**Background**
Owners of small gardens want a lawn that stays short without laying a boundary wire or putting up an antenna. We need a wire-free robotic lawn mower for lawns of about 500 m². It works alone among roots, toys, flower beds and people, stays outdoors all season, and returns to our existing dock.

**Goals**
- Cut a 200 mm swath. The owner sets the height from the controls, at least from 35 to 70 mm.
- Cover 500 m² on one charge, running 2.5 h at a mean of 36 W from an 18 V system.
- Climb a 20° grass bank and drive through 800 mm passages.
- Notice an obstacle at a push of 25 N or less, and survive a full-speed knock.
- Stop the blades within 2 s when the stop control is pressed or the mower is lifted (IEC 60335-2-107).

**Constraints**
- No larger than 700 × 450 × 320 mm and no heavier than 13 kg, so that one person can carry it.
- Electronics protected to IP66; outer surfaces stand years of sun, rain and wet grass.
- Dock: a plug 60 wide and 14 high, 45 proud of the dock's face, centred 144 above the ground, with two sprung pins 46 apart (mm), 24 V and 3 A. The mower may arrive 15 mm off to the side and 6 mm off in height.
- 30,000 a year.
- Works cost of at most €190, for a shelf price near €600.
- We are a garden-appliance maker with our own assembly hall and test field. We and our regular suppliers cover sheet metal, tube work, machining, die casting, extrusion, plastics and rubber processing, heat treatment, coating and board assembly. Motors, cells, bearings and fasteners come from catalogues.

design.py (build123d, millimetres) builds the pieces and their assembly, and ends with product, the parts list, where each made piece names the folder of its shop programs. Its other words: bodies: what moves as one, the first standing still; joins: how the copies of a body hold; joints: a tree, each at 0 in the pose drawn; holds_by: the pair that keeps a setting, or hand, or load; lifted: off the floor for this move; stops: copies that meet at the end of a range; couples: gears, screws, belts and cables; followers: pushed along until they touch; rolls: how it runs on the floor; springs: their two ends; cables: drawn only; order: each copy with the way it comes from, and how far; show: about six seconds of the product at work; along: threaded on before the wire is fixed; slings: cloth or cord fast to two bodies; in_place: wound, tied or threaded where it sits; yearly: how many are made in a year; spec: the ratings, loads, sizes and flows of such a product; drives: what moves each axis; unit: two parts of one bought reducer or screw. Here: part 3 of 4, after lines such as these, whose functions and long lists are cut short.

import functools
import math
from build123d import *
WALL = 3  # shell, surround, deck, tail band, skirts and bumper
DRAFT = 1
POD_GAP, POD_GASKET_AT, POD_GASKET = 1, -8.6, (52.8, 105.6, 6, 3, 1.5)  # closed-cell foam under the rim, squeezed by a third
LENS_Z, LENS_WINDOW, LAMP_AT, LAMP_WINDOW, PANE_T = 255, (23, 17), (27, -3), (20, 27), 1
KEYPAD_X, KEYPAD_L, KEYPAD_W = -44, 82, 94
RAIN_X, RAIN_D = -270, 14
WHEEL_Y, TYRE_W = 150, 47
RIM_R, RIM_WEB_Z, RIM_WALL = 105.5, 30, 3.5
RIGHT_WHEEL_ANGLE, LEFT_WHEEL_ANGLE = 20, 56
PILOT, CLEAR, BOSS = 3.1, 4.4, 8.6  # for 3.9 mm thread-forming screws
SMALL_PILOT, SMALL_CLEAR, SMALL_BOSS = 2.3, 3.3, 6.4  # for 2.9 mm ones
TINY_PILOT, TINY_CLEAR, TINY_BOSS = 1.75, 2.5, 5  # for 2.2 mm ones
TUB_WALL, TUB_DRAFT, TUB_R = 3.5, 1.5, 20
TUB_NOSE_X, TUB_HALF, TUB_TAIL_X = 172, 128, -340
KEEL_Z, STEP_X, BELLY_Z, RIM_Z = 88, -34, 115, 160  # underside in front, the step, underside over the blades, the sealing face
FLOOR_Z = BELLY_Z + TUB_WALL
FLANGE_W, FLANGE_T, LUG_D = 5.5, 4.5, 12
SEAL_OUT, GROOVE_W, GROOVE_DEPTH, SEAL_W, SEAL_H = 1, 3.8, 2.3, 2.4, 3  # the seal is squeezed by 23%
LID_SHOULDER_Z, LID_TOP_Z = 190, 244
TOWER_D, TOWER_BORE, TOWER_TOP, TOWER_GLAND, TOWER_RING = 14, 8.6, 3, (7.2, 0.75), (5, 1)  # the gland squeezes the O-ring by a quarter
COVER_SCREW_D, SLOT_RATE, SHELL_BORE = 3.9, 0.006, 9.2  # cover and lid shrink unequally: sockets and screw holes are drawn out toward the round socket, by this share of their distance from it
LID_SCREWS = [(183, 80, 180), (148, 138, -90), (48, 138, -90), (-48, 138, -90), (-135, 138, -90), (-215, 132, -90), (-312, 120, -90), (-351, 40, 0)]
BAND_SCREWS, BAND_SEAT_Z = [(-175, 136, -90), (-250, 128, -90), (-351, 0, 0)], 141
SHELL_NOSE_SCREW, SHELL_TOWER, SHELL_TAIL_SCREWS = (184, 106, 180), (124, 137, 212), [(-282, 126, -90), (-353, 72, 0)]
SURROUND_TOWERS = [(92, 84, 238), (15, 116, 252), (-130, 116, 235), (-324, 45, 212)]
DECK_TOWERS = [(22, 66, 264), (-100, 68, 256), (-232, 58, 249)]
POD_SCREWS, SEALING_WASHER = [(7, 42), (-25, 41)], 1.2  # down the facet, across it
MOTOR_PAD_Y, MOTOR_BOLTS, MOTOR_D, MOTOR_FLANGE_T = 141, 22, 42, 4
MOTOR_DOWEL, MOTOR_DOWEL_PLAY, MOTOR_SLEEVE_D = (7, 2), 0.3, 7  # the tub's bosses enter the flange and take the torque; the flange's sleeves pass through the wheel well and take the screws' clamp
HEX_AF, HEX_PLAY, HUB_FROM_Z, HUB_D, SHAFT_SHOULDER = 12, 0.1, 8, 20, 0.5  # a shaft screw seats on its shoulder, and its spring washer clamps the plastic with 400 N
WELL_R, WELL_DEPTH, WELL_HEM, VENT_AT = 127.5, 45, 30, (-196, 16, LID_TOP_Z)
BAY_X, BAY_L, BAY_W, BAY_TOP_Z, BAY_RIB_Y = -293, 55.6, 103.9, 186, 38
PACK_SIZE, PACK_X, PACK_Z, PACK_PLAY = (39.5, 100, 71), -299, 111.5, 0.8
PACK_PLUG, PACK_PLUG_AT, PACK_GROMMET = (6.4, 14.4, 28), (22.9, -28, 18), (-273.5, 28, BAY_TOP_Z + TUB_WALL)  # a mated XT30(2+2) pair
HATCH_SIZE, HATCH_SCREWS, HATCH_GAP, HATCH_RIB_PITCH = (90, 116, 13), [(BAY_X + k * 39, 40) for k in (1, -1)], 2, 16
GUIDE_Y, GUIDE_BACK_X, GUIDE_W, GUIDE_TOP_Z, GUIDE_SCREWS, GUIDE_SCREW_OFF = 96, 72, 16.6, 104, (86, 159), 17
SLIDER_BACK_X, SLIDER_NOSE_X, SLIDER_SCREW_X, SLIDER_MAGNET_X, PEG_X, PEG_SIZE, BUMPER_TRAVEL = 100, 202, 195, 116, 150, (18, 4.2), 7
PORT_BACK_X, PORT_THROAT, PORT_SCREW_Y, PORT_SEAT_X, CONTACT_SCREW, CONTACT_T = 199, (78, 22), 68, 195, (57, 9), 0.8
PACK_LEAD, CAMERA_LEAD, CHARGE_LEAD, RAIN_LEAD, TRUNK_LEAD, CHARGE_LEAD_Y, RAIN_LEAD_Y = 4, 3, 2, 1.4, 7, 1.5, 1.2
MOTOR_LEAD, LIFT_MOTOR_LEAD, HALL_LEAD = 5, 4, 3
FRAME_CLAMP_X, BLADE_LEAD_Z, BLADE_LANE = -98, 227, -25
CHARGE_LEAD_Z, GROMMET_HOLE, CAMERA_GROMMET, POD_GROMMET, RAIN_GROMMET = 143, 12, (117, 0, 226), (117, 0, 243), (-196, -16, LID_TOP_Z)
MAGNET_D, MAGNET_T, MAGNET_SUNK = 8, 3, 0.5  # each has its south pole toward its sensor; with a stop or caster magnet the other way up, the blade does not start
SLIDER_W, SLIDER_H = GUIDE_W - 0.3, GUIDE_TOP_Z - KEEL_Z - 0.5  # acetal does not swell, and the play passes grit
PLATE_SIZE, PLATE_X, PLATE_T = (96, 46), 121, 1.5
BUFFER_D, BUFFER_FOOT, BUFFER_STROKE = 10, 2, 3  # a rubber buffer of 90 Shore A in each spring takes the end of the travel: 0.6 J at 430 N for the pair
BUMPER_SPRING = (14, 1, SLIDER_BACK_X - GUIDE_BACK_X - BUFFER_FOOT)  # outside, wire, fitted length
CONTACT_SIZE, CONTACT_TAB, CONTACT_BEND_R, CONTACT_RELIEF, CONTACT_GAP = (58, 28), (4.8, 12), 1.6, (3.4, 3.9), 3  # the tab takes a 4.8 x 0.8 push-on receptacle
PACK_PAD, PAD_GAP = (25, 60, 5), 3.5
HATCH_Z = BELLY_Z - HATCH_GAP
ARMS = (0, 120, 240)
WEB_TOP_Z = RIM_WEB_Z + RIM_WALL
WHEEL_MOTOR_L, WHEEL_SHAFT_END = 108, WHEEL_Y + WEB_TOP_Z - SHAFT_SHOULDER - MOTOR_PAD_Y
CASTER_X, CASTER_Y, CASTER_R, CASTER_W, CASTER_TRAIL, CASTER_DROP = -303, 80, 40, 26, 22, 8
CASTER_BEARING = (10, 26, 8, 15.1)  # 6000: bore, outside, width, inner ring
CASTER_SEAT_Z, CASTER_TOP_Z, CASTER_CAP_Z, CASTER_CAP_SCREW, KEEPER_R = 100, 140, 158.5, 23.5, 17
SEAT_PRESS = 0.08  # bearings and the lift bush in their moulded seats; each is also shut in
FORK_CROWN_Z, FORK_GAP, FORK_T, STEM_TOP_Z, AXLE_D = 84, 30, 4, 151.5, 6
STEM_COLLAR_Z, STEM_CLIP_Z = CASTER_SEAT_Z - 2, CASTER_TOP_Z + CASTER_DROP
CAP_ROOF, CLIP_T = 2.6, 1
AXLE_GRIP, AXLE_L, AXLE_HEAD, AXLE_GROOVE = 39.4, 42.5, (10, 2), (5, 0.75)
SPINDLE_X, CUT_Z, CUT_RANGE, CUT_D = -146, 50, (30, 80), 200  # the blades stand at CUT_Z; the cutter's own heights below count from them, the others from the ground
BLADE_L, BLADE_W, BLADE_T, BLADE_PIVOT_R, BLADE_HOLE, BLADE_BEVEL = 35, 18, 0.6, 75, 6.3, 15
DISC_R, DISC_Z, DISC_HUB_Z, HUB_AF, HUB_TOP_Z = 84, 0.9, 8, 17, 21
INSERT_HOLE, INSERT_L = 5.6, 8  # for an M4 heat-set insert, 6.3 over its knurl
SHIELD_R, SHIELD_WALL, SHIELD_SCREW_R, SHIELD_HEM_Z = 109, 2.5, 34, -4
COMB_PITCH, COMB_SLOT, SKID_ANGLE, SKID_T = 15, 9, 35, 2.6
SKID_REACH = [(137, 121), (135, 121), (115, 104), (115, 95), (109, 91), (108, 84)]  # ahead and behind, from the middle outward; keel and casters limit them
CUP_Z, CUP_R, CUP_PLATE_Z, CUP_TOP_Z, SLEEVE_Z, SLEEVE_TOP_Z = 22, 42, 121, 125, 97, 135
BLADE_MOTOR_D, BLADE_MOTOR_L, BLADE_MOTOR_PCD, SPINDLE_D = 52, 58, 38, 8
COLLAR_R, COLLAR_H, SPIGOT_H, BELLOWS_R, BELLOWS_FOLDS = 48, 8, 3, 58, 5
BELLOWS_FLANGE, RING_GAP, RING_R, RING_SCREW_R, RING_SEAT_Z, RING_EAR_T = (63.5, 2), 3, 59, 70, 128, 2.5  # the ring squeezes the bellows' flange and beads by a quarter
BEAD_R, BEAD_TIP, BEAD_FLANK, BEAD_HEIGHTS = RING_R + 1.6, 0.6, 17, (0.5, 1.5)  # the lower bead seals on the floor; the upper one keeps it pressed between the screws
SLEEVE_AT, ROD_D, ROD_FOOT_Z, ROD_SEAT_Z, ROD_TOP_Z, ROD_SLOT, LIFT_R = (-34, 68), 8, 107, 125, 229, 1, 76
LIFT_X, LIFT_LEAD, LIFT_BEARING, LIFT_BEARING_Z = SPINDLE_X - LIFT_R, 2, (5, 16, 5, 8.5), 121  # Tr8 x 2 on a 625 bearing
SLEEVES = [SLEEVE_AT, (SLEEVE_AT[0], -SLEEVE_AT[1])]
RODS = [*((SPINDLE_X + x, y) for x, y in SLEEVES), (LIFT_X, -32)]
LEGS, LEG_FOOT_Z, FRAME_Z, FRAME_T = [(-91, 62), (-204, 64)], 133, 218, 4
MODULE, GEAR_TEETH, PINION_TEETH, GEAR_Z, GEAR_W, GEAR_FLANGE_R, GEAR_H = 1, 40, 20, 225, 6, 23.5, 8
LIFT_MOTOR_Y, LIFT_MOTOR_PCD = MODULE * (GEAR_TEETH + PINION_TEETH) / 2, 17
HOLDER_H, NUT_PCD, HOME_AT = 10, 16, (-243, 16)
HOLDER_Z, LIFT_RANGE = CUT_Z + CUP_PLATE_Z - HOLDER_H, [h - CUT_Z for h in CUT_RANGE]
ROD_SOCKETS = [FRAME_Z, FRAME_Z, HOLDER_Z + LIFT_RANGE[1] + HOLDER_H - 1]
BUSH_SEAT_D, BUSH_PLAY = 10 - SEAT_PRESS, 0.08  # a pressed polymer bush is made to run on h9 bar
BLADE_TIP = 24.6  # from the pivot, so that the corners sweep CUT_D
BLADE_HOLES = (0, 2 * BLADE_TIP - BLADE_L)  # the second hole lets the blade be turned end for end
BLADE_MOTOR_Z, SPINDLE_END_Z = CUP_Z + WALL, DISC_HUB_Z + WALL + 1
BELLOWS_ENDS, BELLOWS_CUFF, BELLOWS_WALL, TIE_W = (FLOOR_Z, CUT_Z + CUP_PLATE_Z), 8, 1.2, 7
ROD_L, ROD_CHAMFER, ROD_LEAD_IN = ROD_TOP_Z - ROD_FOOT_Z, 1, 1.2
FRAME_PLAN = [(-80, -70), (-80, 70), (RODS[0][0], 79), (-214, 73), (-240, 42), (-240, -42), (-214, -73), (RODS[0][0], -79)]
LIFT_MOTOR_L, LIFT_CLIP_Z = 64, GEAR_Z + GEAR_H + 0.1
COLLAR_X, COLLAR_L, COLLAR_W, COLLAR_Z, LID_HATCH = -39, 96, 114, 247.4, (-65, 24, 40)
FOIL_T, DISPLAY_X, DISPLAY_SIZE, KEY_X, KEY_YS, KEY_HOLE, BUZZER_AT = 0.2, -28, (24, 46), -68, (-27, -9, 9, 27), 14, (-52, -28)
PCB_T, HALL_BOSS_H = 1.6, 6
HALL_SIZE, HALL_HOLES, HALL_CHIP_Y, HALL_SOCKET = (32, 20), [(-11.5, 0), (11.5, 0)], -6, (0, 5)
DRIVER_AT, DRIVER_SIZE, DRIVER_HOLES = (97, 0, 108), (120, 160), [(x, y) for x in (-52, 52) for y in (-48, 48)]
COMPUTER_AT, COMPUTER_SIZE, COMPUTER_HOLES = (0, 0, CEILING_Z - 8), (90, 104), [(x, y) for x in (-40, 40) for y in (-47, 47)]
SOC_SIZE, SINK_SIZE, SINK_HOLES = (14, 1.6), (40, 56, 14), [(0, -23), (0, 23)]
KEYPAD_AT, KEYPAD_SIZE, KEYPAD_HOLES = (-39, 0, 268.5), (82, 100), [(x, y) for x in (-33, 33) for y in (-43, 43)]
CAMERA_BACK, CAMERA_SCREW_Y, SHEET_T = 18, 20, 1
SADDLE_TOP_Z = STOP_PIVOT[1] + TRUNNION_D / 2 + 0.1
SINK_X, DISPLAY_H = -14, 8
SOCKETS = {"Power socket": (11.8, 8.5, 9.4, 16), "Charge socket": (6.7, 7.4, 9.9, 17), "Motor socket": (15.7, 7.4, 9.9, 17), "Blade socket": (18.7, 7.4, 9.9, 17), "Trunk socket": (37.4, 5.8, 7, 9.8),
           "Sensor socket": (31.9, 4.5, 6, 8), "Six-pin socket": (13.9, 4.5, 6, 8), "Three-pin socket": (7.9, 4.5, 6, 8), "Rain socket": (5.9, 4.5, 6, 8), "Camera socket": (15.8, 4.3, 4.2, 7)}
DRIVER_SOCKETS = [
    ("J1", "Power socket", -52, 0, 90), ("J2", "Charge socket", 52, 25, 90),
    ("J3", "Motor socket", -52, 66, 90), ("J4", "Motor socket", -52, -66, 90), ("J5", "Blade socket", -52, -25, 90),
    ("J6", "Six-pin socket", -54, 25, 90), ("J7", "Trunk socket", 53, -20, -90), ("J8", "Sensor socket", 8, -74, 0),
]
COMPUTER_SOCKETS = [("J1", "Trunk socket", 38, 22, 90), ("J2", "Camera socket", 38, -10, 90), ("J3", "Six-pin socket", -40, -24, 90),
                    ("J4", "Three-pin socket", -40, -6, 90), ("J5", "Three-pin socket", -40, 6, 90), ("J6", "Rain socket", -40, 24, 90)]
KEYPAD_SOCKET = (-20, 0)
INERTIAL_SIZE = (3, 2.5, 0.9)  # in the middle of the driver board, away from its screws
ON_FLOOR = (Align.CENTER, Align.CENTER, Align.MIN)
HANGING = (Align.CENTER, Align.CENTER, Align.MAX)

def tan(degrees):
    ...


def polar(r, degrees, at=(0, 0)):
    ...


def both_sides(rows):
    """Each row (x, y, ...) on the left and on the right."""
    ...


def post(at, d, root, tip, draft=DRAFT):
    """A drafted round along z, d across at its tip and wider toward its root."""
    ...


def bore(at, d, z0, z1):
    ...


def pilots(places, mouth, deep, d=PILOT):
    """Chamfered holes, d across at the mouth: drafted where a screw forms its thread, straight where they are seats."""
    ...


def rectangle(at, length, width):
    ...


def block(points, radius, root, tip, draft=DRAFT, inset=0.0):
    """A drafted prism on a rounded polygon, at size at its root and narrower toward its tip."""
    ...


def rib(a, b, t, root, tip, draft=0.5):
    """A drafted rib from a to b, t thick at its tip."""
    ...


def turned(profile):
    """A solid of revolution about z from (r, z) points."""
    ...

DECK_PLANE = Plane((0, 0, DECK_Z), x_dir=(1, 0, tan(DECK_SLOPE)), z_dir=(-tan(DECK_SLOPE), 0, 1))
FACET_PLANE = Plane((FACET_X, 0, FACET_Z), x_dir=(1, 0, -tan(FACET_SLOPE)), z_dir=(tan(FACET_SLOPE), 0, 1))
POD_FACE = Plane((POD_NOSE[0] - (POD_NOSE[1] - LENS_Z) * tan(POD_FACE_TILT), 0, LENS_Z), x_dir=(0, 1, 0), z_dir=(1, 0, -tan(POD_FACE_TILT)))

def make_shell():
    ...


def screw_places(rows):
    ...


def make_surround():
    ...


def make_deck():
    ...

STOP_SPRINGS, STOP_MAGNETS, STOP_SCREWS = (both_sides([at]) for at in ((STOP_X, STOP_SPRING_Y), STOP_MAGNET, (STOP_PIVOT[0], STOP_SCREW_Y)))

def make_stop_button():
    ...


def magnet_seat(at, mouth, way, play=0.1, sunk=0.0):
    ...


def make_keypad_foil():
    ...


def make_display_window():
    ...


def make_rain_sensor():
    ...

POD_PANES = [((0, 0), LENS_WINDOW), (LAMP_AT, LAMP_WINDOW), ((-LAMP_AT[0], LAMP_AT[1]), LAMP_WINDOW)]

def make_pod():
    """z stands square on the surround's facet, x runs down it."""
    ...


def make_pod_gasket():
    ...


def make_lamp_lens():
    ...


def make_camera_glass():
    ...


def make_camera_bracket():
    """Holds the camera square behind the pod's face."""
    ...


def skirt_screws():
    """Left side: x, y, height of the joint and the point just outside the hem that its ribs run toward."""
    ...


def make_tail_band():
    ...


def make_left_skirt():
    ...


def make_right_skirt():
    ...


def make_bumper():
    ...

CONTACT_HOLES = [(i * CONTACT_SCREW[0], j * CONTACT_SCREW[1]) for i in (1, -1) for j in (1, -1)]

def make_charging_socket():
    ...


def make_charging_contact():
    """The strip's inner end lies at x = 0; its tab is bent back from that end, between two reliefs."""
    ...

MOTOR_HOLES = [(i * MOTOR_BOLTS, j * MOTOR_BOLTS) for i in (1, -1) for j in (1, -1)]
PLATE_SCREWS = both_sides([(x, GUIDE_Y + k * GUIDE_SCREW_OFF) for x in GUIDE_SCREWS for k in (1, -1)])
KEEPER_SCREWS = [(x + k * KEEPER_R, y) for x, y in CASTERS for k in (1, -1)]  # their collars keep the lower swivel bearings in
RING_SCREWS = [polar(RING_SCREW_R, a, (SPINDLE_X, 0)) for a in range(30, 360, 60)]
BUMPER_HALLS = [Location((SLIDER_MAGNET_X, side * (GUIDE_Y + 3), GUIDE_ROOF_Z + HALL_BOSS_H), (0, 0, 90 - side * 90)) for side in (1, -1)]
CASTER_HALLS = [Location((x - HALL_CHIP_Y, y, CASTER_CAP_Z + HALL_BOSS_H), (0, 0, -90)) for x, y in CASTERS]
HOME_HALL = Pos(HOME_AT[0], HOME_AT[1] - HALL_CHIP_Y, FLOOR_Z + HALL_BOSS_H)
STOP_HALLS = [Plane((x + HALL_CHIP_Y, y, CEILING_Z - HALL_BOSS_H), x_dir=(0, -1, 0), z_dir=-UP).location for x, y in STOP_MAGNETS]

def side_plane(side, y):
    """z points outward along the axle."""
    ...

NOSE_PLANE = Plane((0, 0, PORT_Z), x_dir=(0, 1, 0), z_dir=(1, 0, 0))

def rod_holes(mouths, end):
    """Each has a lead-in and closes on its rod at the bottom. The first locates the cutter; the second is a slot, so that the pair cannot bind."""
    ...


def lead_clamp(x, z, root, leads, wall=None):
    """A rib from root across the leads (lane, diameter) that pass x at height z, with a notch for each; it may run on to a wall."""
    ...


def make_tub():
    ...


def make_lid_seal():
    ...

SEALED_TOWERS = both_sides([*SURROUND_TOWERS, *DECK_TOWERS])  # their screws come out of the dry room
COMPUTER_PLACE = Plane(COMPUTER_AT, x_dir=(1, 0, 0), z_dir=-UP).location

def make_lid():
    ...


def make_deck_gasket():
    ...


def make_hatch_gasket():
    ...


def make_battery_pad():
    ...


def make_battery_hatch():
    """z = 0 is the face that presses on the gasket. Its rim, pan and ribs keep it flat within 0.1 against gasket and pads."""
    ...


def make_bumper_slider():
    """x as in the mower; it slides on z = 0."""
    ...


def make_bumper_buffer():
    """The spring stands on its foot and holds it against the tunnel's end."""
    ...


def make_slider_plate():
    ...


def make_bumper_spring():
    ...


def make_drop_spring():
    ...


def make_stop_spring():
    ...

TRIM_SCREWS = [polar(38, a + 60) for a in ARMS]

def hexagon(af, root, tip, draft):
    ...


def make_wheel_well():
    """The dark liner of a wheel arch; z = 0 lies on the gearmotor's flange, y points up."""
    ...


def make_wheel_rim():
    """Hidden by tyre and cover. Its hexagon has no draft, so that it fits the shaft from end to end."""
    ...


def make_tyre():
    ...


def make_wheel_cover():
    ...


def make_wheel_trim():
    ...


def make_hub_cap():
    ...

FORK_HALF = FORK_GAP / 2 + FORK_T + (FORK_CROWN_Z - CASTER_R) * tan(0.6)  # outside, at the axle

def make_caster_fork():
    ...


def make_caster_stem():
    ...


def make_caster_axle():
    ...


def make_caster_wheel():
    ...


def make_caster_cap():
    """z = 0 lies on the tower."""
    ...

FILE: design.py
# ---------------------------------------------------------------- cutting unit: the spindle on the origin, the blades on z = 0
BLADE_PIVOTS = [polar(BLADE_PIVOT_R, a) for a in ARMS]
SHIELD_SCREWS = [polar(SHIELD_SCREW_R, a) for a in ARMS]
BLADE_MOTOR_HOLES = [polar(BLADE_MOTOR_PCD / 2, 45 + 90 * k) for k in range(4)]


def make_blade():
    bevel = (BLADE_T - 0.05) / tan(BLADE_BEVEL)
    with BuildPart() as blade:
        with BuildSketch(Plane.YZ.offset(BLADE_TIP - BLADE_L)):
            Polygon((-BLADE_W / 2, 0), (BLADE_W / 2, 0), (BLADE_W / 2, 0.05), (BLADE_W / 2 - bevel, BLADE_T), (bevel - BLADE_W / 2, BLADE_T), (-BLADE_W / 2, 0.05), align=None)
        extrude(amount=BLADE_L)
        add([bore((x, 0), BLADE_HOLE, -1, 2) for x in BLADE_HOLES], mode=Mode.SUBTRACT)
    return blade.part


def make_blade_disc():
    top = DISC_HUB_Z + WALL
    with BuildPart() as disc:
        add(turned([(5.6, DISC_HUB_Z), (20, DISC_HUB_Z), (46, DISC_Z), (DISC_R - 1.5, DISC_Z), (DISC_R, DISC_Z + 2), (DISC_R + 0.1, 7), (DISC_R - 2.4, 7), (DISC_R - 2.6, DISC_Z + WALL), (46.5, DISC_Z + WALL), (20.5, top), (5.6, top)]))
        add([*(post(at, 11.4, DISC_Z + 1, DISC_Z + 10.5) for at in BLADE_PIVOTS), post((0, 0), HUB_AF + 8, top - 1, top + 5)])
        add([rib(polar(47, a), polar(DISC_R - 2, a), 1.8, DISC_Z + 1, 6.5) for a in range(0, 360, 30)])
        add([hexagon(HUB_AF + 0.25, top + 5.1, top, 1.6), bore((0, 0), 11, 0, 20), *pilots(BLADE_PIVOTS, DISC_Z, INSERT_L + 0.6, INSERT_HOLE)], mode=Mode.SUBTRACT)
    return disc.part


def d_shaft(d, flat, z0, z1, draft=0.0):
    """A round with a flat toward +y, flat across."""
    return post((0, 0), d, z0, z1, draft).split(Plane((0, flat - d / 2, z1), z_dir=(0, 1, math.copysign(tan(draft), z1 - z0))), Keep.BOTTOM)


def make_blade_hub():
    top = DISC_HUB_Z + WALL
    with BuildPart() as hub:
        add([post((0, 0), 28, HUB_TOP_Z, HUB_TOP_Z - 2, 3), hexagon(HUB_AF + 0.3, HUB_TOP_Z - 2, top, 1.6), post((0, 0), 10.85, top, DISC_HUB_Z + SHAFT_SHOULDER)])  # the flange slings water off
        add([d_shaft(SPINDLE_D + 0.06, SPINDLE_D - 0.94, HUB_TOP_Z + 0.1, top + 0.5, 1), bore((0, 0), 5.5, 0, 20)], mode=Mode.SUBTRACT)
    return hub.part


def shield_body(depth):
    hem = SHIELD_HEM_Z - depth
    return turned([(0, hem), (SHIELD_R + 0.6 - depth, hem), (SHIELD_R - depth, 12 - depth / 2), (SHIELD_R - 4 - depth / 2, 16 - depth), (58, CUP_Z - depth), (0, CUP_Z - depth)])


def shield_slots():
    """Comb slots ahead and behind, through which the grass reaches the blades."""
    reach = len(SKID_REACH) - 1
    return [rib((-SHIELD_R - 5, k * COMB_PITCH), (SHIELD_R + 5, k * COMB_PITCH), COMB_SLOT, SHIELD_HEM_Z - 2, 9, 3) for k in range(-reach, reach + 1)]


def under_skids():
    """The cone that rises outward from the shield's hem."""
    r, out = SHIELD_R + 1.2, 200
    return turned([(0, -60), (r + out, -60), (r + out, SHIELD_HEM_Z + out * tan(SKID_ANGLE)), (r, SHIELD_HEM_Z), (0, SHIELD_HEM_Z)])


def make_blade_shield():
    # A skid on each tooth ties it to the roof, and lifts the cutter over a root or stone
    skids = [rib((way * math.sqrt(begin**2 - y * y), side * y), (way * reach, side * y), SKID_T, SHIELD_HEM_Z - 1, top) for k, reaches in enumerate(SKID_REACH) for y in [(k + 0.5) * COMB_PITCH]
             for way, reach, begin, top in zip((1, -1), reaches, (84, 104), (18, 15.5)) for side in (1, -1)]
    with BuildPart() as shield:
        add([shield_body(0), post((0, 0), 2 * CUP_R + 2.6, CUP_Z - 1, CUP_Z + 3), *(skid - under_skids() for skid in skids)])
        add([shield_body(SHIELD_WALL), post((0, 0), 2 * CUP_R - 1.6, CUP_Z + 4, CUP_Z, 3), bore((0, 0), 52, 10, 30), *shield_slots(), *(bore(at, CLEAR, 10, 30) for at in SHIELD_SCREWS)], mode=Mode.SUBTRACT)
    return shield.part


def cup_body(depth):
    return post((0, 0), 2 * (CUP_R - depth - (CUP_PLATE_Z - CUP_Z) * tan(0.7)), CUP_TOP_Z + depth - 1, CUP_Z + depth, 0.7)


def make_motor_cup():
    with BuildPart() as cup:
        with BuildSketch(Plane.XY.offset(CUP_PLATE_Z)):
            Circle(COLLAR_R + 8)
            for x, y in (*SLEEVES, (-LIFT_R, 0)):
                SlotCenterPoint((x / 2, y / 2), (x, y), 26)
        extrude(amount=CUP_TOP_Z - CUP_PLATE_Z, taper=-DRAFT)
        end = CUP_PLATE_Z - COLLAR_H  # the collar's nose leads into the bellows' cuff
        add(turned([(COLLAR_R + 0.08, CUP_PLATE_Z + 1), (COLLAR_R, end), (COLLAR_R - 1.4, end - 2.5), (COLLAR_R - 2.6, end - 2.5), (COLLAR_R - 2.8, CUP_PLATE_Z + 1)]))
        add([cup_body(0), *(post(at, 14.6, CUP_PLATE_Z + 1, end) for at in SLEEVES for end in (SLEEVE_Z, SLEEVE_TOP_Z))])
        add(cup_body(WALL), mode=Mode.SUBTRACT)
        add([post(at, BOSS, CUP_Z + 1, CUP_Z + 17) for at in SHIELD_SCREWS])
        add([bore((0, 0), 22.2, 20, 26), bore((-LIFT_R, 0), 13.5, 110, 130), *(bore(at, 4.5, 20, 26) for at in BLADE_MOTOR_HOLES), *pilots(SHIELD_SCREWS, CUP_Z, 15),
             *(s for at in SLEEVES for s in (*pilots([at], SLEEVE_Z, 7.2, BUSH_SEAT_D), *pilots([at], SLEEVE_TOP_Z, -7.2, BUSH_SEAT_D), post(at, 8.6, SLEEVE_TOP_Z, SLEEVE_Z)))], mode=Mode.SUBTRACT)
    return cup.part


def bellows_line(out):
    """(r, z) along the bellows' inner face, moved out radially."""
    low, high = BELLOWS_ENDS
    start = low + SPIGOT_H + 0.5
    step = (high - BELLOWS_CUFF - start) / BELLOWS_FOLDS
    lean = out * 0.8
    points = [(COLLAR_R + out, low)]
    for k in range(BELLOWS_FOLDS):
        z = start + k * step
        points += [(COLLAR_R + out, z + 1.6 - lean), (BELLOWS_R - BELLOWS_WALL + out, z + step / 2 - 0.2 - lean), (BELLOWS_R - BELLOWS_WALL + out, z + step / 2 + 0.2 + lean), (COLLAR_R + out, z + step - 1.6 + lean)]
    return [*points, (COLLAR_R + out, high)]


def make_bellows():
    (flange, t), low = BELLOWS_FLANGE, BELLOWS_ENDS[0]
    with BuildPart() as bellows:
        with BuildSketch(Plane.XZ):
            Polygon((flange, low), (flange, low + t), (COLLAR_R + BELLOWS_WALL, low + t), *bellows_line(BELLOWS_WALL)[1:], *bellows_line(0)[::-1], align=None)
            for face, h, turn in zip((low, low + t), BEAD_HEIGHTS, (180, 0)):
                with Locations(Location((BEAD_R, face), turn)):
                    Trapezoid(BEAD_TIP + 2 * h * tan(BEAD_FLANK), h, 90 - BEAD_FLANK, align=(Align.CENTER, Align.MIN))
        revolve(axis=Axis.Z)
    return bellows.part


def make_bellows_ring():
    """It passes over the folds and presses the flange, by its beads, on the tub's floor; z as in the mower."""
    top, screws = RING_SEAT_Z + RING_EAR_T, [(x - SPINDLE_X, y) for x, y in RING_SCREWS]
    with BuildPart() as clamp:
        add(turned([(RING_R, top), (RING_R + 0.2, FLOOR_Z + RING_GAP), (RING_R + 3, FLOOR_Z + RING_GAP), (RING_R + 3.2, top)]))
        add([block(rectangle((RING_SCREW_R - 2.5, 0), 14.6, 9), 3, top, RING_SEAT_Z).rotate(Axis.Z, math.degrees(math.atan2(y, x))) for x, y in screws])
        add([bore(at, SMALL_CLEAR, RING_SEAT_Z - 1, top + 1) for at in screws], mode=Mode.SUBTRACT)
    return clamp.part


def make_guide_rod():
    with BuildPart() as rod:
        Cylinder(ROD_D / 2, ROD_L, align=ON_FLOOR)
        chamfer(rod.edges().filter_by(GeomType.CIRCLE), ROD_CHAMFER)
    return rod.part


NUT_SCREWS = [polar(NUT_PCD / 2, a) for a in (0, 180)]


def make_nut_holder():
    """The lift screw on the origin. The cup rests on its top; its eye rides on the third rod."""
    eye, magnet = (0, RODS[2][1]), (HOME_AT[0] - LIFT_X, HOME_AT[1])
    with BuildPart() as holder:
        add(block([(6, 6), (magnet[0], magnet[1] + 4), (magnet[0] - 4, magnet[1]), (-6, eye[1]), (6, eye[1])], 2, 0, 3, DRAFT))
        add([post((0, 0), 23.5, 0, 3), post((0, 0), 16, 0, HOLDER_H), post(eye, 14, 0, HOLDER_H - 1), post(magnet, 12, 0, 5.5), *(post(at, SMALL_BOSS, 0, HOLDER_H) for at in NUT_SCREWS), rib((0, -7), (0, eye[1] + 6), 2.2, 0, HOLDER_H - 2)])
        add([*pilots([(0, 0)], 0, HOLDER_H + 1, 10.4), *pilots([eye], 0, HOLDER_H, ROD_D + 0.3), magnet_seat(magnet, 0, 1), *pilots(NUT_SCREWS, 0, 8.2, SMALL_PILOT)], mode=Mode.SUBTRACT)
    return holder.part


LIFT_MOTOR_SCREWS = [(LIFT_X + k * LIFT_MOTOR_PCD / 2, LIFT_MOTOR_Y) for k in (1, -1)]


def frame_hollows(grow=0.0):
    return [post(at, TOWER_BORE + 2 * grow, FRAME_Z + FRAME_T + 1, LEG_FOOT_Z + TOWER_TOP - grow, 0.7) for at in both_sides(LEGS)]


def make_lift_frame():
    """x and z as in the mower."""
    top = FRAME_Z + FRAME_T
    with BuildPart() as frame:
        add(block(FRAME_PLAN, 10, FRAME_Z, top))
        add([*(post(at, TOWER_D, FRAME_Z + 1, LEG_FOOT_Z, 0.7) for at in both_sides(LEGS)), *(post(at, ROD_D + 5.5, FRAME_Z + 1, ROD_TOP_Z + 2.5) for at in RODS), post(RODS[2], ROD_D + 6, FRAME_Z + 1, ROD_SOCKETS[2])])
        add(rib((LEGS[0][0] + 3, 7 - LEGS[0][1]), (LEGS[0][0] + 3, LEGS[0][1] - 7), 2, FRAME_Z + 1, FRAME_Z - 12))
        add(lead_clamp(FRAME_CLAMP_X, BLADE_LEAD_Z, top - 1, [(BLADE_LANE, MOTOR_LEAD)]))
        add([*frame_hollows(), *(bore(at, CLEAR, LEG_FOOT_Z - 1, LEG_FOOT_Z + 5) for at in both_sides(LEGS)), *rod_holes(ROD_SOCKETS, ROD_TOP_Z + 0.3),
             post((SPINDLE_X, 0), 2 * CUP_R - 6, top + 1, FRAME_Z - 1), *pilots([(LIFT_X, 0)], FRAME_Z, 6, 8 - SEAT_PRESS), bore((LIFT_X, LIFT_MOTOR_Y), 7.2, FRAME_Z - 1, top + 1),
             *(bore(at, 3.4, FRAME_Z - 1, top + 1) for at in LIFT_MOTOR_SCREWS)], mode=Mode.SUBTRACT)
    return frame.part


def spur_gear(teeth, width, backlash=0.1):
    """Involute teeth at 20 degrees, one of them along x."""
    pitch_r = MODULE * teeth / 2
    base_r, root_r, tip_r = pitch_r * math.cos(math.radians(20)), pitch_r - 1.25 * MODULE, pitch_r + MODULE
    involute = lambda r: math.sqrt(max(r * r / base_r**2 - 1, 0)) - math.acos(min(base_r / r, 1))
    half = lambda r: math.degrees((math.pi * MODULE / 2 - backlash) / 2 / pitch_r + involute(pitch_r) - involute(r))
    radii = [root_r + (tip_r - root_r) * k / 5 for k in range(6)]
    edges = []
    for k in range(teeth):
        a, b = 360 * k / teeth, 360 * (k + 1) / teeth
        rise, fall = [polar(r, a - half(r)) for r in radii], [polar(r, a + half(r)) for r in radii[::-1]]
        edges += [Edge.make_spline(rise), Edge.make_line(rise[-1], fall[0]), Edge.make_spline(fall), Edge.make_line(fall[-1], polar(root_r, b - half(root_r)))]
    return Solid.extrude(Face(Wire(edges)), (0, 0, width))


def make_lift_gear():
    with BuildPart() as gear:
        add([spur_gear(GEAR_TEETH, GEAR_W + 0.5), post((0, 0), 11, 0, -1.8)])
        add(post((0, 0), 2 * GEAR_FLANGE_R, GEAR_W + 0.5, GEAR_H))  # the flange keeps the pinion on when the mower is turned over
        add([turned([(5.5, GEAR_H + 0.1), (5.7, 2.6), (15.8, 2.6), (16, GEAR_H + 0.1)]), d_shaft(6.05, 5.05, -3, GEAR_H + 1)], mode=Mode.SUBTRACT)
    return gear.part


def make_lift_pinion():
    with BuildPart() as pinion:
        add(spur_gear(PINION_TEETH, GEAR_W))
        add([turned([(4.2, GEAR_W + 0.1), (4.4, 2.6), (6.2, 2.6), (6.4, GEAR_W + 0.1)]), d_shaft(3.95, 3.46, -1, 8)], mode=Mode.SUBTRACT)
    return pinion.part


# ---------------------------------------------------------------- boards and heat sink
def board(size, holes, d=3.2):
    with BuildPart() as pcb:
        with BuildSketch():
            RectangleRounded(*size, 2)
            with Locations(*holes):
                Circle(d / 2, mode=Mode.SUBTRACT)
        extrude(amount=PCB_T)
    return pcb.part


def make_driver_board():
    with BuildPart() as pcb:
        add(board(DRIVER_SIZE, DRIVER_HOLES))
        add([bore((x, y + k * 3.96), 1.7, -1, 3) for _, name, x, y, _ in DRIVER_SOCKETS if name == "Power socket" for k in (1, 0, -1)], mode=Mode.SUBTRACT)  # JST VH pins
    return pcb.part


SINK_SCREWS = [(SINK_X + x, y) for x, y in SINK_HOLES]


def make_computer_board():
    return board(COMPUTER_SIZE, COMPUTER_HOLES + SINK_SCREWS)


def make_keypad_board():
    return board(KEYPAD_SIZE, KEYPAD_HOLES, TINY_CLEAR)


def make_hall_board():
    return board(HALL_SIZE, HALL_HOLES, TINY_CLEAR)


def sink_section():
    """(y, z) round the extrusion: a base with a foot at each side, which bridges the processor, and six fins."""
    _, width, height = SINK_SIZE
    lift, base = SOC_SIZE[1] + 0.5, SOC_SIZE[1] + 3.5
    fins = [p for k in range(6) for y in [15 - 6 * k] for p in ((y + 0.9, base), (y + 0.7, height), (y - 0.7, height), (y - 0.9, base))]
    return [(-width / 2, 0), (-19, 0), (-19, lift), (19, lift), (19, 0), (width / 2, 0), (width / 2, base), *fins, (-width / 2, base)]


def make_heat_sink():
    with BuildPart() as sink:
        with BuildSketch(Plane.YZ):
            Polygon(*sink_section(), align=None)
        extrude(amount=SINK_SIZE[0] / 2, both=True)
        add([bore(at, 3, -1, 8) for at in SINK_HOLES], mode=Mode.SUBTRACT)  # tapped M3
    return sink.part


# ---------------------------------------------------------------- bought parts, drawn to their outside sizes
def pan_screw(d, length, head, high, point):
    with BuildPart() as screw:
        add(turned([(0, high), (head / 3, high), (head / 2, 0.55 * high), (head / 2, 0), (d / 2, 0), (d / 2, point[1] - length), (point[0] / 2, -length), (0, -length)]))
        for turn in (0, 90):  # cross recess
            with Locations((0, 0, high)):
                Box(0.5 * head, 0.12 * head, high, rotation=(0, 0, turn), mode=Mode.SUBTRACT)
    return screw.part


def make_tapping_screw(d, length):
    return pan_screw(d, length, 1.9 * d, 0.83 * d, (0.2 * d, 0.8 * d))


def make_machine_screw(d, length):
    head, high = {3: (5.6, 2.4), 4: (8, 3.1)}[d]
    return pan_screw(d, length, head, high, (0.77 * d, 0.12 * d))


def make_collar_screw(d, length, collar, seal=0):
    """seal: the thickness of a rubber washer that is bonded under the collar."""
    with BuildPart() as screw:
        add(make_tapping_screw(d, length).translate((0, 0, seal)))
        Cylinder(collar / 2, 0.8 + seal, align=ON_FLOOR)
    return screw.part


def make_shaft_screw():
    """z = 0 is the face of its conical washer, drawn pressed flat."""
    with BuildPart() as screw:
        add([turned([(0, 2), (6, 2), (6, 1), (HUB_D / 2, 1), (HUB_D / 2, 0), (4, 0), (4, -SHAFT_SHOULDER), (2.5, -SHAFT_SHOULDER), (2.5, -11.4), (1.9, -12), (0, -12)]), hexagon(8, 2, 5, 0)])
    return screw.part


def make_blade_screw():
    """z = 0 is the shoulder's end, which bears on the disc."""
    with BuildPart() as screw:
        add(turned([(0, 3.3), (3.5, 3.3), (5, 2), (5, DISC_Z), (3, DISC_Z), (3, 0), (2, 0), (2, -6.5), (1.55, -7), (0, -7)]))
        for turn in (0, 90):
            with Locations((0, 0, 3.3)):
                Box(4.4, 0.9, 3, rotation=(0, 0, turn), mode=Mode.SUBTRACT)
    return screw.part


def sleeve(inner, outer, z0, z1):
    with BuildPart() as tube:
        add(bore((0, 0), outer, z0, z1))
        add(bore((0, 0), inner, z0, z1), mode=Mode.SUBTRACT)
    return tube.part


def make_insert():
    """Drawn without the knurl, which the melt flows round."""
    return sleeve(4, INSERT_HOLE + 0.08, -INSERT_L, 0)


def make_inner_ring(size):
    return sleeve(size[0], size[3], 0, size[2])


def make_outer_ring(size):
    _, outer, width, inner = size
    r, shield = outer / 2, outer / 2 - (outer - inner) / 4
    return turned([(inner / 2 + 0.05, 0.3), (shield, 0.3), (shield, 0), (r, 0), (r, width), (shield, width), (shield, width - 0.3), (inner / 2 + 0.05, width - 0.3)])


def make_bearing_spacer():
    return sleeve(10.2, 14, 0, CASTER_TOP_Z - CASTER_SEAT_Z - 2 * CASTER_BEARING[2])


def make_e_clip(groove, outside, t):
    with BuildPart() as clip:
        with BuildSketch():
            Circle(outside / 2)
            Circle(groove / 2, mode=Mode.SUBTRACT)
            Polygon((0, -0.42 * groove), (outside, -0.5 * groove), (outside, 0.5 * groove), (0, 0.42 * groove), align=None, mode=Mode.SUBTRACT)
        extrude(amount=t)
    return clip.part


def make_bush(d, length, flange, play=0.0):
    r, inner = d / 2, (d + play) / 2
    return turned([(inner, 1 - length), (r + 0.55, 1 - length), (r + 1, 1.8 - length), (r + 1, 0), (flange / 2, 0), (flange / 2, 1), (inner + 0.3, 1), (inner, 0.7)])


def make_magnet():
    with BuildPart() as magnet:
        Cylinder(MAGNET_D / 2, MAGNET_T, align=ON_FLOOR)
        chamfer(magnet.edges().filter_by(GeomType.CIRCLE), 0.2)
    return magnet.part


def make_rain_pin():
    with BuildPart() as pin:
        Cylinder(1, 12, align=ON_FLOOR)
        chamfer(pin.edges().filter_by(GeomType.CIRCLE), 0.25)
    return pin.part


def make_o_ring(inside, cord):
    with BuildPart() as o_ring:
        Torus((inside + cord) / 2, cord / 2)
    return o_ring.part


def make_grommet(d, *places):
    """A bore for each lead; drawn as fitted, stretched on its leads and squeezed in its hole."""
    r = GROMMET_HOLE / 2
    with BuildPart() as grommet:
        add(turned([(0, 2), (r + 1.2, 2), (r + 2, 1), (r + 2, 0), (r, 0), (r, -TUB_WALL), (r + 1, -TUB_WALL), (r + 1, -TUB_WALL - 0.6), (r - 0.6, -TUB_WALL - 2), (0, -TUB_WALL - 2)]))
        add([bore(at, d, -TUB_WALL - 3, 3) for at in places], mode=Mode.SUBTRACT)
    return grommet.part


def make_vent():
    r = GROMMET_HOLE / 2
    return turned([(0, 4), (r + 1.5, 4), (r + 2.5, 3), (r + 2.5, 0), (r, 0), (r, -TUB_WALL), (r + 0.6, -TUB_WALL), (r - 0.6, -TUB_WALL - 2), (r - 1.5, -TUB_WALL - 2), (r - 1.5, 2), (0, 2)])


def make_bellows_tie():
    """A stepless ear clamp, drawn pinched shut."""
    r = COLLAR_R + BELLOWS_WALL - 0.2
    with BuildPart() as tie:
        add(sleeve(2 * r, 2 * r + 1.4, -TIE_W / 2, TIE_W / 2))
        with Locations((r + 2.2, 0, 0)):
            Box(4, 10, TIE_W)
    return tie.part


def make_wheel_motor():
    """Brushless motor, Hall sensors and 120:1 planetary; the flange holds the output bearings and the lip seal. z = 0 seats on the tub."""
    r = MOTOR_D / 2
    with BuildPart() as motor:
        with BuildSketch():
            RectangleRounded(2 * MOTOR_BOLTS + 12, 2 * MOTOR_BOLTS + 12, 6)
        extrude(amount=MOTOR_FLANGE_T)
        add(turned([(0, 15), (15, 15), (16, 14), (16, 0), (r, 0), (r, -50), (r - 1.5, -50), (r - 1.5, -52), (r - 0.3, -52), (r - 0.3, -98), (r - 2, -99), (r - 2, 2 - WHEEL_MOTOR_L), (r - 4, -WHEEL_MOTOR_L), (0, -WHEEL_MOTOR_L)]))
        add([bore(at, MOTOR_SLEEVE_D, MOTOR_FLANGE_T, MOTOR_FLANGE_T + WALL) for at in MOTOR_HOLES])
        add([sleeve(43.2, 48.8, 0, 1.5).solid(), bore((0, 0), 14.06, -12, 15), *(s for at in MOTOR_HOLES for s in (bore(at, CLEAR, 0, 8), *pilots([at], 0, MOTOR_DOWEL[1], MOTOR_DOWEL[0])))], mode=Mode.SUBTRACT)
    return motor.part


def make_wheel_shaft():
    shoulder = WHEEL_Y + HUB_FROM_Z - MOTOR_PAD_Y
    with BuildPart() as shaft:
        add([bore((0, 0), 14, -11.9, 15.2), bore((0, 0), HUB_D, 15.2, shoulder), hexagon(HEX_AF - 0.05, shoulder, WHEEL_SHAFT_END - 0.8, 0), hexagon(HEX_AF - 0.05, WHEEL_SHAFT_END - 0.8, WHEEL_SHAFT_END, 30)])
        add(bore((0, 0), 5, WHEEL_SHAFT_END - 15, WHEEL_SHAFT_END), mode=Mode.SUBTRACT)
    return shaft.part


def make_blade_motor():
    """Brushless, with Hall sensors, two sealed 608 bearings and a lip seal. z = 0 seats on the cup's floor."""
    r = BLADE_MOTOR_D / 2
    with BuildPart() as motor:
        add(turned([(0, -2.5), (10.5, -2.5), (11, -2), (11, 0), (r, 0), (r, 8), (r - 0.5, 8), (r - 0.5, BLADE_MOTOR_L - 10), (r, BLADE_MOTOR_L - 10), (r, BLADE_MOTOR_L - 2), (r - 2, BLADE_MOTOR_L), (0, BLADE_MOTOR_L)]))
        add([sleeve(45.4, 49.6, 0, 1.15).solid(), bore((0, 0), 10.06, -3, 30), *(bore(at, 4, 0, 8) for at in BLADE_MOTOR_HOLES)], mode=Mode.SUBTRACT)
    return motor.part


def make_blade_spindle():
    shoulder, end = HUB_TOP_Z - BLADE_MOTOR_Z, SPINDLE_END_Z - BLADE_MOTOR_Z
    with BuildPart() as shaft:
        add([bore((0, 0), 10, shoulder, 29.9), d_shaft(SPINDLE_D, SPINDLE_D - 1, shoulder, end)])
        add(bore((0, 0), 5, end, end + 12), mode=Mode.SUBTRACT)
    return shaft.part


def make_lift_motor():
    with BuildPart() as motor:
        add(turned([(0, 2.5), (3.5, 2.5), (3.5, 0), (12.5, 0), (12.5, -23), (12.2, -23), (12.2, -54), (11, -54), (11, -LIFT_MOTOR_L), (0, -LIFT_MOTOR_L)]))
        add([bore((0, 0), 4.06, -6, 3), *(bore((k * LIFT_MOTOR_PCD / 2, 0), 3, -6, 0) for k in (1, -1))], mode=Mode.SUBTRACT)
    return motor.part


def make_lift_motor_shaft():
    with BuildPart() as shaft:
        add([bore((0, 0), 4, -5.9, GEAR_Z - FRAME_Z), d_shaft(4, 3.5, GEAR_Z - FRAME_Z, GEAR_Z - FRAME_Z + GEAR_W)])
    return shaft.part


def make_lead_screw():
    """Tr8 x 2 with its ends machined; z as in the mower."""
    shoulder, flat = LIFT_BEARING_Z + LIFT_BEARING[2], GEAR_Z - 1.8
    journal = (LIFT_BEARING[0] + 0.006) / 2  # k5, for a 625 bearing
    with BuildPart() as screw:
        add(turned([(0, LIFT_BEARING_Z), (2.1, LIFT_BEARING_Z), (journal, LIFT_BEARING_Z + 0.4), (journal, shoulder), (4, shoulder), (4, FRAME_Z - 1.2), (2.98, FRAME_Z - 1.2), (2.98, flat), (0, flat)]))
        add([d_shaft(5.96, 4.98, flat, LIFT_CLIP_Z), bore((0, 0), 4, LIFT_CLIP_Z, LIFT_CLIP_Z + 0.75), d_shaft(5.96, 4.98, LIFT_CLIP_Z + 0.75, LIFT_CLIP_Z + 2.2)])
    return screw.part


def make_lead_nut():
    """z = 0 is the flange's upper face."""
    with BuildPart() as nut:
        add(turned([(4.04, -5), (5.1, -5), (5.1, -3.5), (11, -3.5), (11, 0), (5.1, 0), (5.1, 9.5), (4.04, 9.5)]))
        add([bore(at, 3.4, -6, 0) for at in NUT_SCREWS], mode=Mode.SUBTRACT)
    return nut.part


def make_battery():
    """Ten 18650 cells, five in series and two side by side, with their protection board, in shrink sleeve; the lead's plug is in its socket."""
    thick, width, height = PACK_SIZE
    with BuildPart() as pack:
        with BuildSketch():
            Rectangle(thick, width - 6)
            with GridLocations(thick - 19.5, width - 19.5, 2, 2):
                Circle(9.75)
        extrude(amount=height)
        with Locations(PACK_PLUG_AT):
            Box(*PACK_PLUG)
    return pack.part

def make_camera():
    """Camera board with its M12 lens, two white LEDs, two stand-offs and a plug; z looks out of the pod's face."""
    front = 4 - CAMERA_BACK
    with BuildPart() as camera:
        with Locations((0, -2, front)):
            Box(66, 24, PCB_T, align=HANGING)
            with Locations((0, 2, 0)):
                Box(15, 15, 4, align=ON_FLOOR)
                Cylinder(6, 11, align=ON_FLOOR)
            with Locations((LAMP_AT[0], -1, 0), (-LAMP_AT[0], -1, 0)):
                Cone(2.5, 5.5, 10, align=ON_FLOOR)
        add([*(bore((k * CAMERA_SCREW_Y, 0), 6, -CAMERA_BACK, front + 3) for k in (1, -1)), block(rectangle((0, 0), 12, 5), 0.5, front - 1, -CAMERA_BACK - 3, 0)])
        add([bore((0, 0), 8, front + 10, front + 12), *(bore((k * CAMERA_SCREW_Y, 0), 3, -CAMERA_BACK, front + 2.5) for k in (1, -1))], mode=Mode.SUBTRACT)
    return camera.part


def make_socket(name):
    """A keyed header with the lead's plug in it."""
    length, width, high, plugged = SOCKETS[name]
    with BuildPart() as socket:
        Box(length, width, high, align=ON_FLOOR)
        Box(length - 1.4, width - 1.2, plugged, align=ON_FLOOR)
        with Locations((0, width / 2 - 0.4, high - 3)):
            Box(3, 1.6, plugged - high + 3, align=ON_FLOOR)  # key and latch
    return socket.part


def make_side_socket():
    with BuildPart() as socket:
        Box(7.9, 7.6, 4.8, align=ON_FLOOR)
        with Locations((0, 4, 2.5)):
            Box(6.5, 4, 3.6)
    return socket.part


def make_display():
    with BuildPart() as display:
        Box(DISPLAY_SIZE[0] + 4, DISPLAY_SIZE[1] + 4, DISPLAY_H - 2.8, align=ON_FLOOR)
        Box(DISPLAY_SIZE[0], DISPLAY_SIZE[1], DISPLAY_H - 1.5, align=ON_FLOOR)
    return display.part


def make_processor():
    with BuildPart() as chip:
        Box(SOC_SIZE[0], SOC_SIZE[0], SOC_SIZE[1], align=ON_FLOOR)
    return chip.part


def make_inertial_unit():
    with BuildPart() as chip:
        Box(*INERTIAL_SIZE, align=ON_FLOOR)
    return chip.part


def make_thermal_pad():
    with BuildPart() as pad:
        Box(SOC_SIZE[0], SOC_SIZE[0], 0.6, align=ON_FLOOR)
    return pad.part


# ---------------------------------------------------------------- places
SIDES = (-1, 1)  # copy 1 is on the right, copy 2 on the left
OVER = Rot(180, 0, 0)  # a screw that is driven upward


def upright(places, z=None):
    return [Pos(p[0], p[1], p[2] if z is None else z) for p in places]


def from_below(places, z=None):
    return [place * OVER for place in upright(places, z)]


MOTOR_PLACES = [side_plane(side, MOTOR_PAD_Y).location for side in SIDES]
WHEEL_TURNS = [Rot(0, 0, RIGHT_WHEEL_ANGLE), Rot(0, 0, -LEFT_WHEEL_ANGLE)]
TYRE_PLACES = [side_plane(side, WHEEL_Y).location for side in SIDES]
WHEEL_PLACES = [place * turn for place, turn in zip(TYRE_PLACES, WHEEL_TURNS)]
SWIVELS = [Pos(CASTER_X, side * CASTER_Y, 0) for side in SIDES]
CASTER_AXLES = [swivel * Plane((-CASTER_TRAIL, 0, CASTER_R), x_dir=(1, 0, 0), z_dir=(0, -side, 0)).location for swivel, side in zip(SWIVELS, SIDES)]
CASTER_RINGS = [swivel * Pos(0, 0, z) for z in (CASTER_SEAT_Z, CASTER_TOP_Z - CASTER_BEARING[2]) for swivel in SWIVELS]
CUTTER = Pos(SPINDLE_X, 0, CUT_Z)
BLADE_PLACES = [CUTTER * Rot(0, 0, a) * Pos(BLADE_PIVOT_R, 0, 0) for a in ARMS]
HOLDER = Pos(LIFT_X, 0, HOLDER_Z)
PINION_TURN = Rot(0, 0, 180 / PINION_TEETH)
PORT = NOSE_PLANE.offset(PORT_BACK_X).location
NOSE_GROMMET = Plane((TUB_NOSE_X - (RIM_Z - CHARGE_LEAD_Z) * tan(TUB_DRAFT), 0, CHARGE_LEAD_Z), x_dir=(0, 1, 0), z_dir=(1, 0, -tan(TUB_DRAFT))).location
RAIN = DECK_PLANE.location * Pos(RAIN_X, 0, -0.8)
RAIN_PINS = [RAIN * Pos(0, side * 2.4, -9) for side in SIDES]
HALLS = [*BUMPER_HALLS, *CASTER_HALLS, HOME_HALL, *STOP_HALLS]
SLIDERS = [Pos(0, side * GUIDE_Y, KEEL_Z) for side in SIDES]
SPRING_Z = KEEL_Z + BUMPER_SPRING[0] / 2
SKIRT_SCREWS = both_sides([(x, y, z - WALL) for x, y, z, _ in skirt_screws()])
SHELL_SCREWS = [(x, y, RIM_Z) for x, y, _ in screw_places([SHELL_NOSE_SCREW, *SHELL_TAIL_SCREWS])] + both_sides([(*SHELL_TOWER[:2], SHELL_TOWER[2] - TOWER_TOP)])
SURROUND_SCREWS, DECK_SCREWS = (both_sides([(x, y, z - TOWER_TOP) for x, y, z in towers]) for towers in (SURROUND_TOWERS, DECK_TOWERS))
# Every socket: its board, reference, piece and place
PLUGS = [*(("Driver board-1", ref, name, Pos(DRIVER_AT) * Pos(x, y, PCB_T) * Rot(0, 0, turn)) for ref, name, x, y, turn in DRIVER_SOCKETS),
         *(("Computer board-1", ref, name, COMPUTER_PLACE * Pos(x, y, PCB_T) * Rot(0, 0, turn)) for ref, name, x, y, turn in COMPUTER_SOCKETS),
         ("Keypad board-1", "J1", "Six-pin socket", Pos(KEYPAD_AT) * Pos(KEYPAD_SOCKET) * OVER * Rot(0, 0, 90))]


def socket_places(name):
    return [place for _, _, piece, place in PLUGS if piece == name]


if __name__ == "__main__":
    long_screw, cover_screw, board_screw, short_screw, tiny_screw = (make_tapping_screw(*size) for size in ((3.9, 16), (COVER_SCREW_D, 13), (2.9, 9.5), (2.9, 6.5), (2.2, 6.5)))
    collar_screw, motor_screw, pod_screw, tall_screw = (make_collar_screw(*size) for size in ((2.9, 9.5, 10), (3.9, 19, 12), (3.9, 19, 12, SEALING_WASHER), (3.9, 32, 12, SEALING_WASHER)))
    m3x6, m3x8, m4x8 = (make_machine_screw(*size) for size in ((3, 6), (3, 8), (4, 8)))
    wheel_motor, wheel_shaft, o_ring, shaft_screw = make_wheel_motor(), make_wheel_shaft(), make_o_ring(44, 2), make_shaft_screw()
    well, rim, tyre, cover, trim, hub_cap = make_wheel_well(), make_wheel_rim(), make_tyre(), make_wheel_cover(), make_wheel_trim(), make_hub_cap()
    fork, stem, axle, caster_wheel, caster_cap, spacer = make_caster_fork(), make_caster_stem(), make_caster_axle(), make_caster_wheel(), make_caster_cap(), make_bearing_spacer()
    caster_inner, caster_outer, stem_clip, axle_clip = make_inner_ring(CASTER_BEARING), make_outer_ring(CASTER_BEARING), make_e_clip(8, 16.3, CLIP_T), make_e_clip(5, 11.3, 0.7)
    slider, slider_plate, buffer = make_bumper_slider(), make_slider_plate(), make_bumper_buffer()
    bumper_spring, stop_spring, drop_spring, camera_grommet = make_bumper_spring(), make_stop_spring(), make_drop_spring(), make_grommet(CAMERA_LEAD, (0, 0))
    blade, blade_screw, insert, rod, rod_bush = make_blade(), make_blade_screw(), make_insert(), make_guide_rod(), make_bush(8, 7.5, 15, BUSH_PLAY)
    magnet, hall_board, side_socket, pad = make_magnet(), make_hall_board(), make_side_socket(), make_battery_pad()
    tower_ring, cap_ring = make_o_ring(*TOWER_RING), make_o_ring(27, 1.5)
    lamp_lens, rain_pin, contact, sockets = make_lamp_lens(), make_rain_pin(), make_charging_contact(), {name: make_socket(name) for name in SOCKETS}
    assembly = Compound(children=[
        Location() * make_tub(),  # Tub-1
        Location() * make_lid(),  # Lid-1
        Pos(0, 0, RIM_Z - GROOVE_DEPTH) * make_lid_seal(),  # Lid seal-1
        *[place * long_screw for place in from_below(screw_places(LID_SCREWS), RIM_Z - FLANGE_T)],  # Lid screw
        NOSE_GROMMET * make_grommet(CHARGE_LEAD, (CHARGE_LEAD_Y, 0), (-CHARGE_LEAD_Y, 0)),  # Nose grommet-1
        Pos(RAIN_GROMMET) * make_grommet(RAIN_LEAD, (0, RAIN_LEAD_Y), (0, -RAIN_LEAD_Y)),  # Rain grommet-1
        *[Pos(at) * camera_grommet for at in (CAMERA_GROMMET, POD_GROMMET)],  # Camera grommet
        Pos(PACK_GROMMET) * make_grommet(PACK_LEAD, (0, 0)),  # Pack grommet-1
        *[place * Pos(0, 0, -TOWER_GLAND[1] / 2) * tower_ring for place in upright(SEALED_TOWERS)],  # Tower O-ring
        Pos(VENT_AT) * make_vent(),  # Vent-1
        Location() * make_shell(),  # Shell-1
        *[place * cover_screw for place in from_below(SHELL_SCREWS)],  # Shell screw
        Location() * make_surround(),  # Surround-1
        *[place * cover_screw for place in from_below(SURROUND_SCREWS)],  # Surround screw
        Location() * make_deck(),  # Deck-1
        *[place * cover_screw for place in from_below(DECK_SCREWS)],  # Deck screw
        Pos(COLLAR_X, 0, LID_TOP_Z) * make_deck_gasket(),  # Deck gasket-1
        DECK_PLANE.location * Pos(KEYPAD_X, 0, -FOIL_T) * make_keypad_foil(),  # Keypad foil-1
        DECK_PLANE.location * Pos(DISPLAY_X, 0, -WALL) * make_display_window(),  # Display window-1
        RAIN * make_rain_sensor(),  # Rain sensor-1
        *[place * rain_pin for place in RAIN_PINS],  # Rain pin
        Location() * make_stop_button(),  # Stop button-1
        *[place * stop_spring for place in upright(STOP_SPRINGS, LID_TOP_Z)],  # Stop spring
        *[place * collar_screw for place in upright(STOP_SCREWS, SADDLE_TOP_Z)],  # Collar screw
        *[place * magnet for place in upright(STOP_MAGNETS, LID_TOP_Z + MAGNET_SUNK)],  # Stop magnet
        FACET_PLANE.location * make_pod(),  # Camera pod-1
        FACET_PLANE.location * Pos(POD_GASKET_AT, 0, 0) * make_pod_gasket(),  # Pod gasket-1
        FACET_PLANE.location * make_camera_bracket(),  # Camera bracket-1
        POD_FACE.location * make_camera(),  # Camera-1
        *[POD_FACE.location * Pos(side * CAMERA_SCREW_Y, 0, -CAMERA_BACK - SHEET_T) * OVER * m3x6 for side in SIDES],  # Camera screw
        POD_FACE.location * Pos(0, 0, -PANE_T) * make_camera_glass(),  # Camera glass-1
        *[POD_FACE.location * Pos(*at, -PANE_T) * lamp_lens for at, _ in POD_PANES[1:]],  # Lamp lens
        *[FACET_PLANE.location * place * pod_screw for place in from_below(both_sides(POD_SCREWS[:1]), -WALL)],  # Pod screw
        *[FACET_PLANE.location * place * tall_screw for place in from_below(both_sides(POD_SCREWS[1:]), -WALL)],  # Rear pod screw
        Location() * make_tail_band(),  # Tail band-1
        *[place * long_screw for place in from_below(screw_places(BAND_SCREWS), BAND_SEAT_Z - TOWER_TOP)],  # Band screw
        Location() * make_right_skirt(),  # Right skirt-1
        Location() * make_left_skirt(),  # Left skirt-1
        *[place * long_screw for place in from_below(SKIRT_SCREWS)],  # Skirt screw
        Location() * make_bumper(),  # Bumper-1
        *[place * slider for place in SLIDERS],  # Bumper slider
        *[place * Pos(SLIDER_MAGNET_X, 0, SLIDER_H - MAGNET_T) * magnet for place in SLIDERS],  # Slider magnet
        *[place * Pos(SLIDER_SCREW_X, 0, SLIDER_H - 3.5) * OVER * long_screw for place in SLIDERS],  # Bumper screw
        *[Pos(GUIDE_BACK_X, side * GUIDE_Y, SPRING_Z) * Rot(0, 90, 0) * buffer for side in SIDES],  # Bumper buffer
        *[Pos(GUIDE_BACK_X + BUFFER_FOOT, side * GUIDE_Y, SPRING_Z) * Rot(0, 90, 0) * bumper_spring for side in SIDES],  # Bumper spring
        *[place * Pos(PLATE_X, 0, -PLATE_T) * slider_plate for place in SLIDERS],  # Slider plate
        *[place * board_screw for place in from_below(PLATE_SCREWS, KEEL_Z - PLATE_T)],  # Plate screw
        PORT * make_charging_socket(),  # Charging socket-1
        *[PORT * Rot(0, 0, turn) * Pos(CONTACT_GAP, 0, 0) * contact for turn in (0, 180)],  # Charging contact
        *[PORT * place * short_screw for place in from_below(CONTACT_HOLES, -CONTACT_T)],  # Contact screw
        *[PORT * Pos(side * PORT_SCREW_Y, 0, PORT_SEAT_X - PORT_BACK_X + TOWER_TOP) * long_screw for side in SIDES],  # Socket screw
        Pos(PACK_X, 0, PACK_Z) * make_battery(),  # Battery-1
        *[Pos(PACK_X, 0, z) * pad for z in (BAY_TOP_Z - PACK_PAD[2], PACK_Z - PAD_GAP)],  # Battery pad
        Pos(BAY_X, 0, HATCH_Z) * make_battery_hatch(),  # Battery hatch-1
        Pos(BAY_X, 0, HATCH_Z) * make_hatch_gasket(),  # Hatch gasket-1
        *[place * long_screw for place in from_below(both_sides(HATCH_SCREWS), HATCH_Z - WALL)],  # Hatch screw
        *[place * wheel_motor for place in MOTOR_PLACES],  # Wheel motor
        *[place * turn * wheel_shaft for place, turn in zip(MOTOR_PLACES, WHEEL_TURNS)],  # Wheel shaft
        *[place * Pos(0, 0, 0.75) * o_ring for place in MOTOR_PLACES],  # Motor O-ring
        *[place * Pos(0, 0, MOTOR_FLANGE_T) * Rot(0, 0, turn) * well for place, turn in zip(MOTOR_PLACES, (0, 180))],  # Wheel well
        *[place * hole * motor_screw for place in MOTOR_PLACES for hole in upright(MOTOR_HOLES, MOTOR_FLANGE_T + WALL)],  # Gearmotor screw
        *[place * rim for place in WHEEL_PLACES],  # Wheel rim
        *[place * tyre for place in TYRE_PLACES],  # Tyre
        *[place * cover for place in WHEEL_PLACES],  # Wheel cover
        *[place * trim for place in WHEEL_PLACES],  # Wheel trim
        *[place * hole * long_screw for place in WHEEL_PLACES for hole in from_below(TRIM_SCREWS, RIM_WEB_Z)],  # Trim screw
        *[place * Pos(0, 0, WEB_TOP_Z) * shaft_screw for place in WHEEL_PLACES],  # Wheel screw
        *[place * hub_cap for place in WHEEL_PLACES],  # Hub cap
        *[place * caster_outer for place in CASTER_RINGS],  # Swivel outer ring
        *[place * caster_inner for place in CASTER_RINGS],  # Swivel inner ring
        *[place * collar_screw for place in from_below(KEEPER_SCREWS, CASTER_SEAT_Z)],  # Keeper screw
        *[place * Pos(0, 0, CASTER_SEAT_Z + CASTER_BEARING[2]) * spacer for place in SWIVELS],  # Bearing spacer
        *[place * stem for place in SWIVELS],  # Caster stem
        *[place * Pos(0, 0, STEM_CLIP_Z) * stem_clip for place in SWIVELS],  # Stem clip
        *[place * Pos(0, 0, STEM_TOP_Z) * magnet for place in SWIVELS],  # Stem magnet
        *[place * Pos(0, 0, STEM_CLIP_Z + CLIP_T) * drop_spring for place in SWIVELS],  # Drop spring
        *[place * fork for place in SWIVELS],  # Caster fork
        *[place * caster_wheel for place in CASTER_AXLES],  # Caster wheel
        *[place * Pos(0, 0, FORK_HALF + 0.06) * axle for place in CASTER_AXLES],  # Caster axle
        *[place * Pos(0, 0, FORK_HALF + 0.06 - AXLE_GRIP) * OVER * axle_clip for place in CASTER_AXLES],  # Axle clip
        *[place * Pos(0, 0, CASTER_TOP_Z) * caster_cap for place in SWIVELS],  # Caster cap
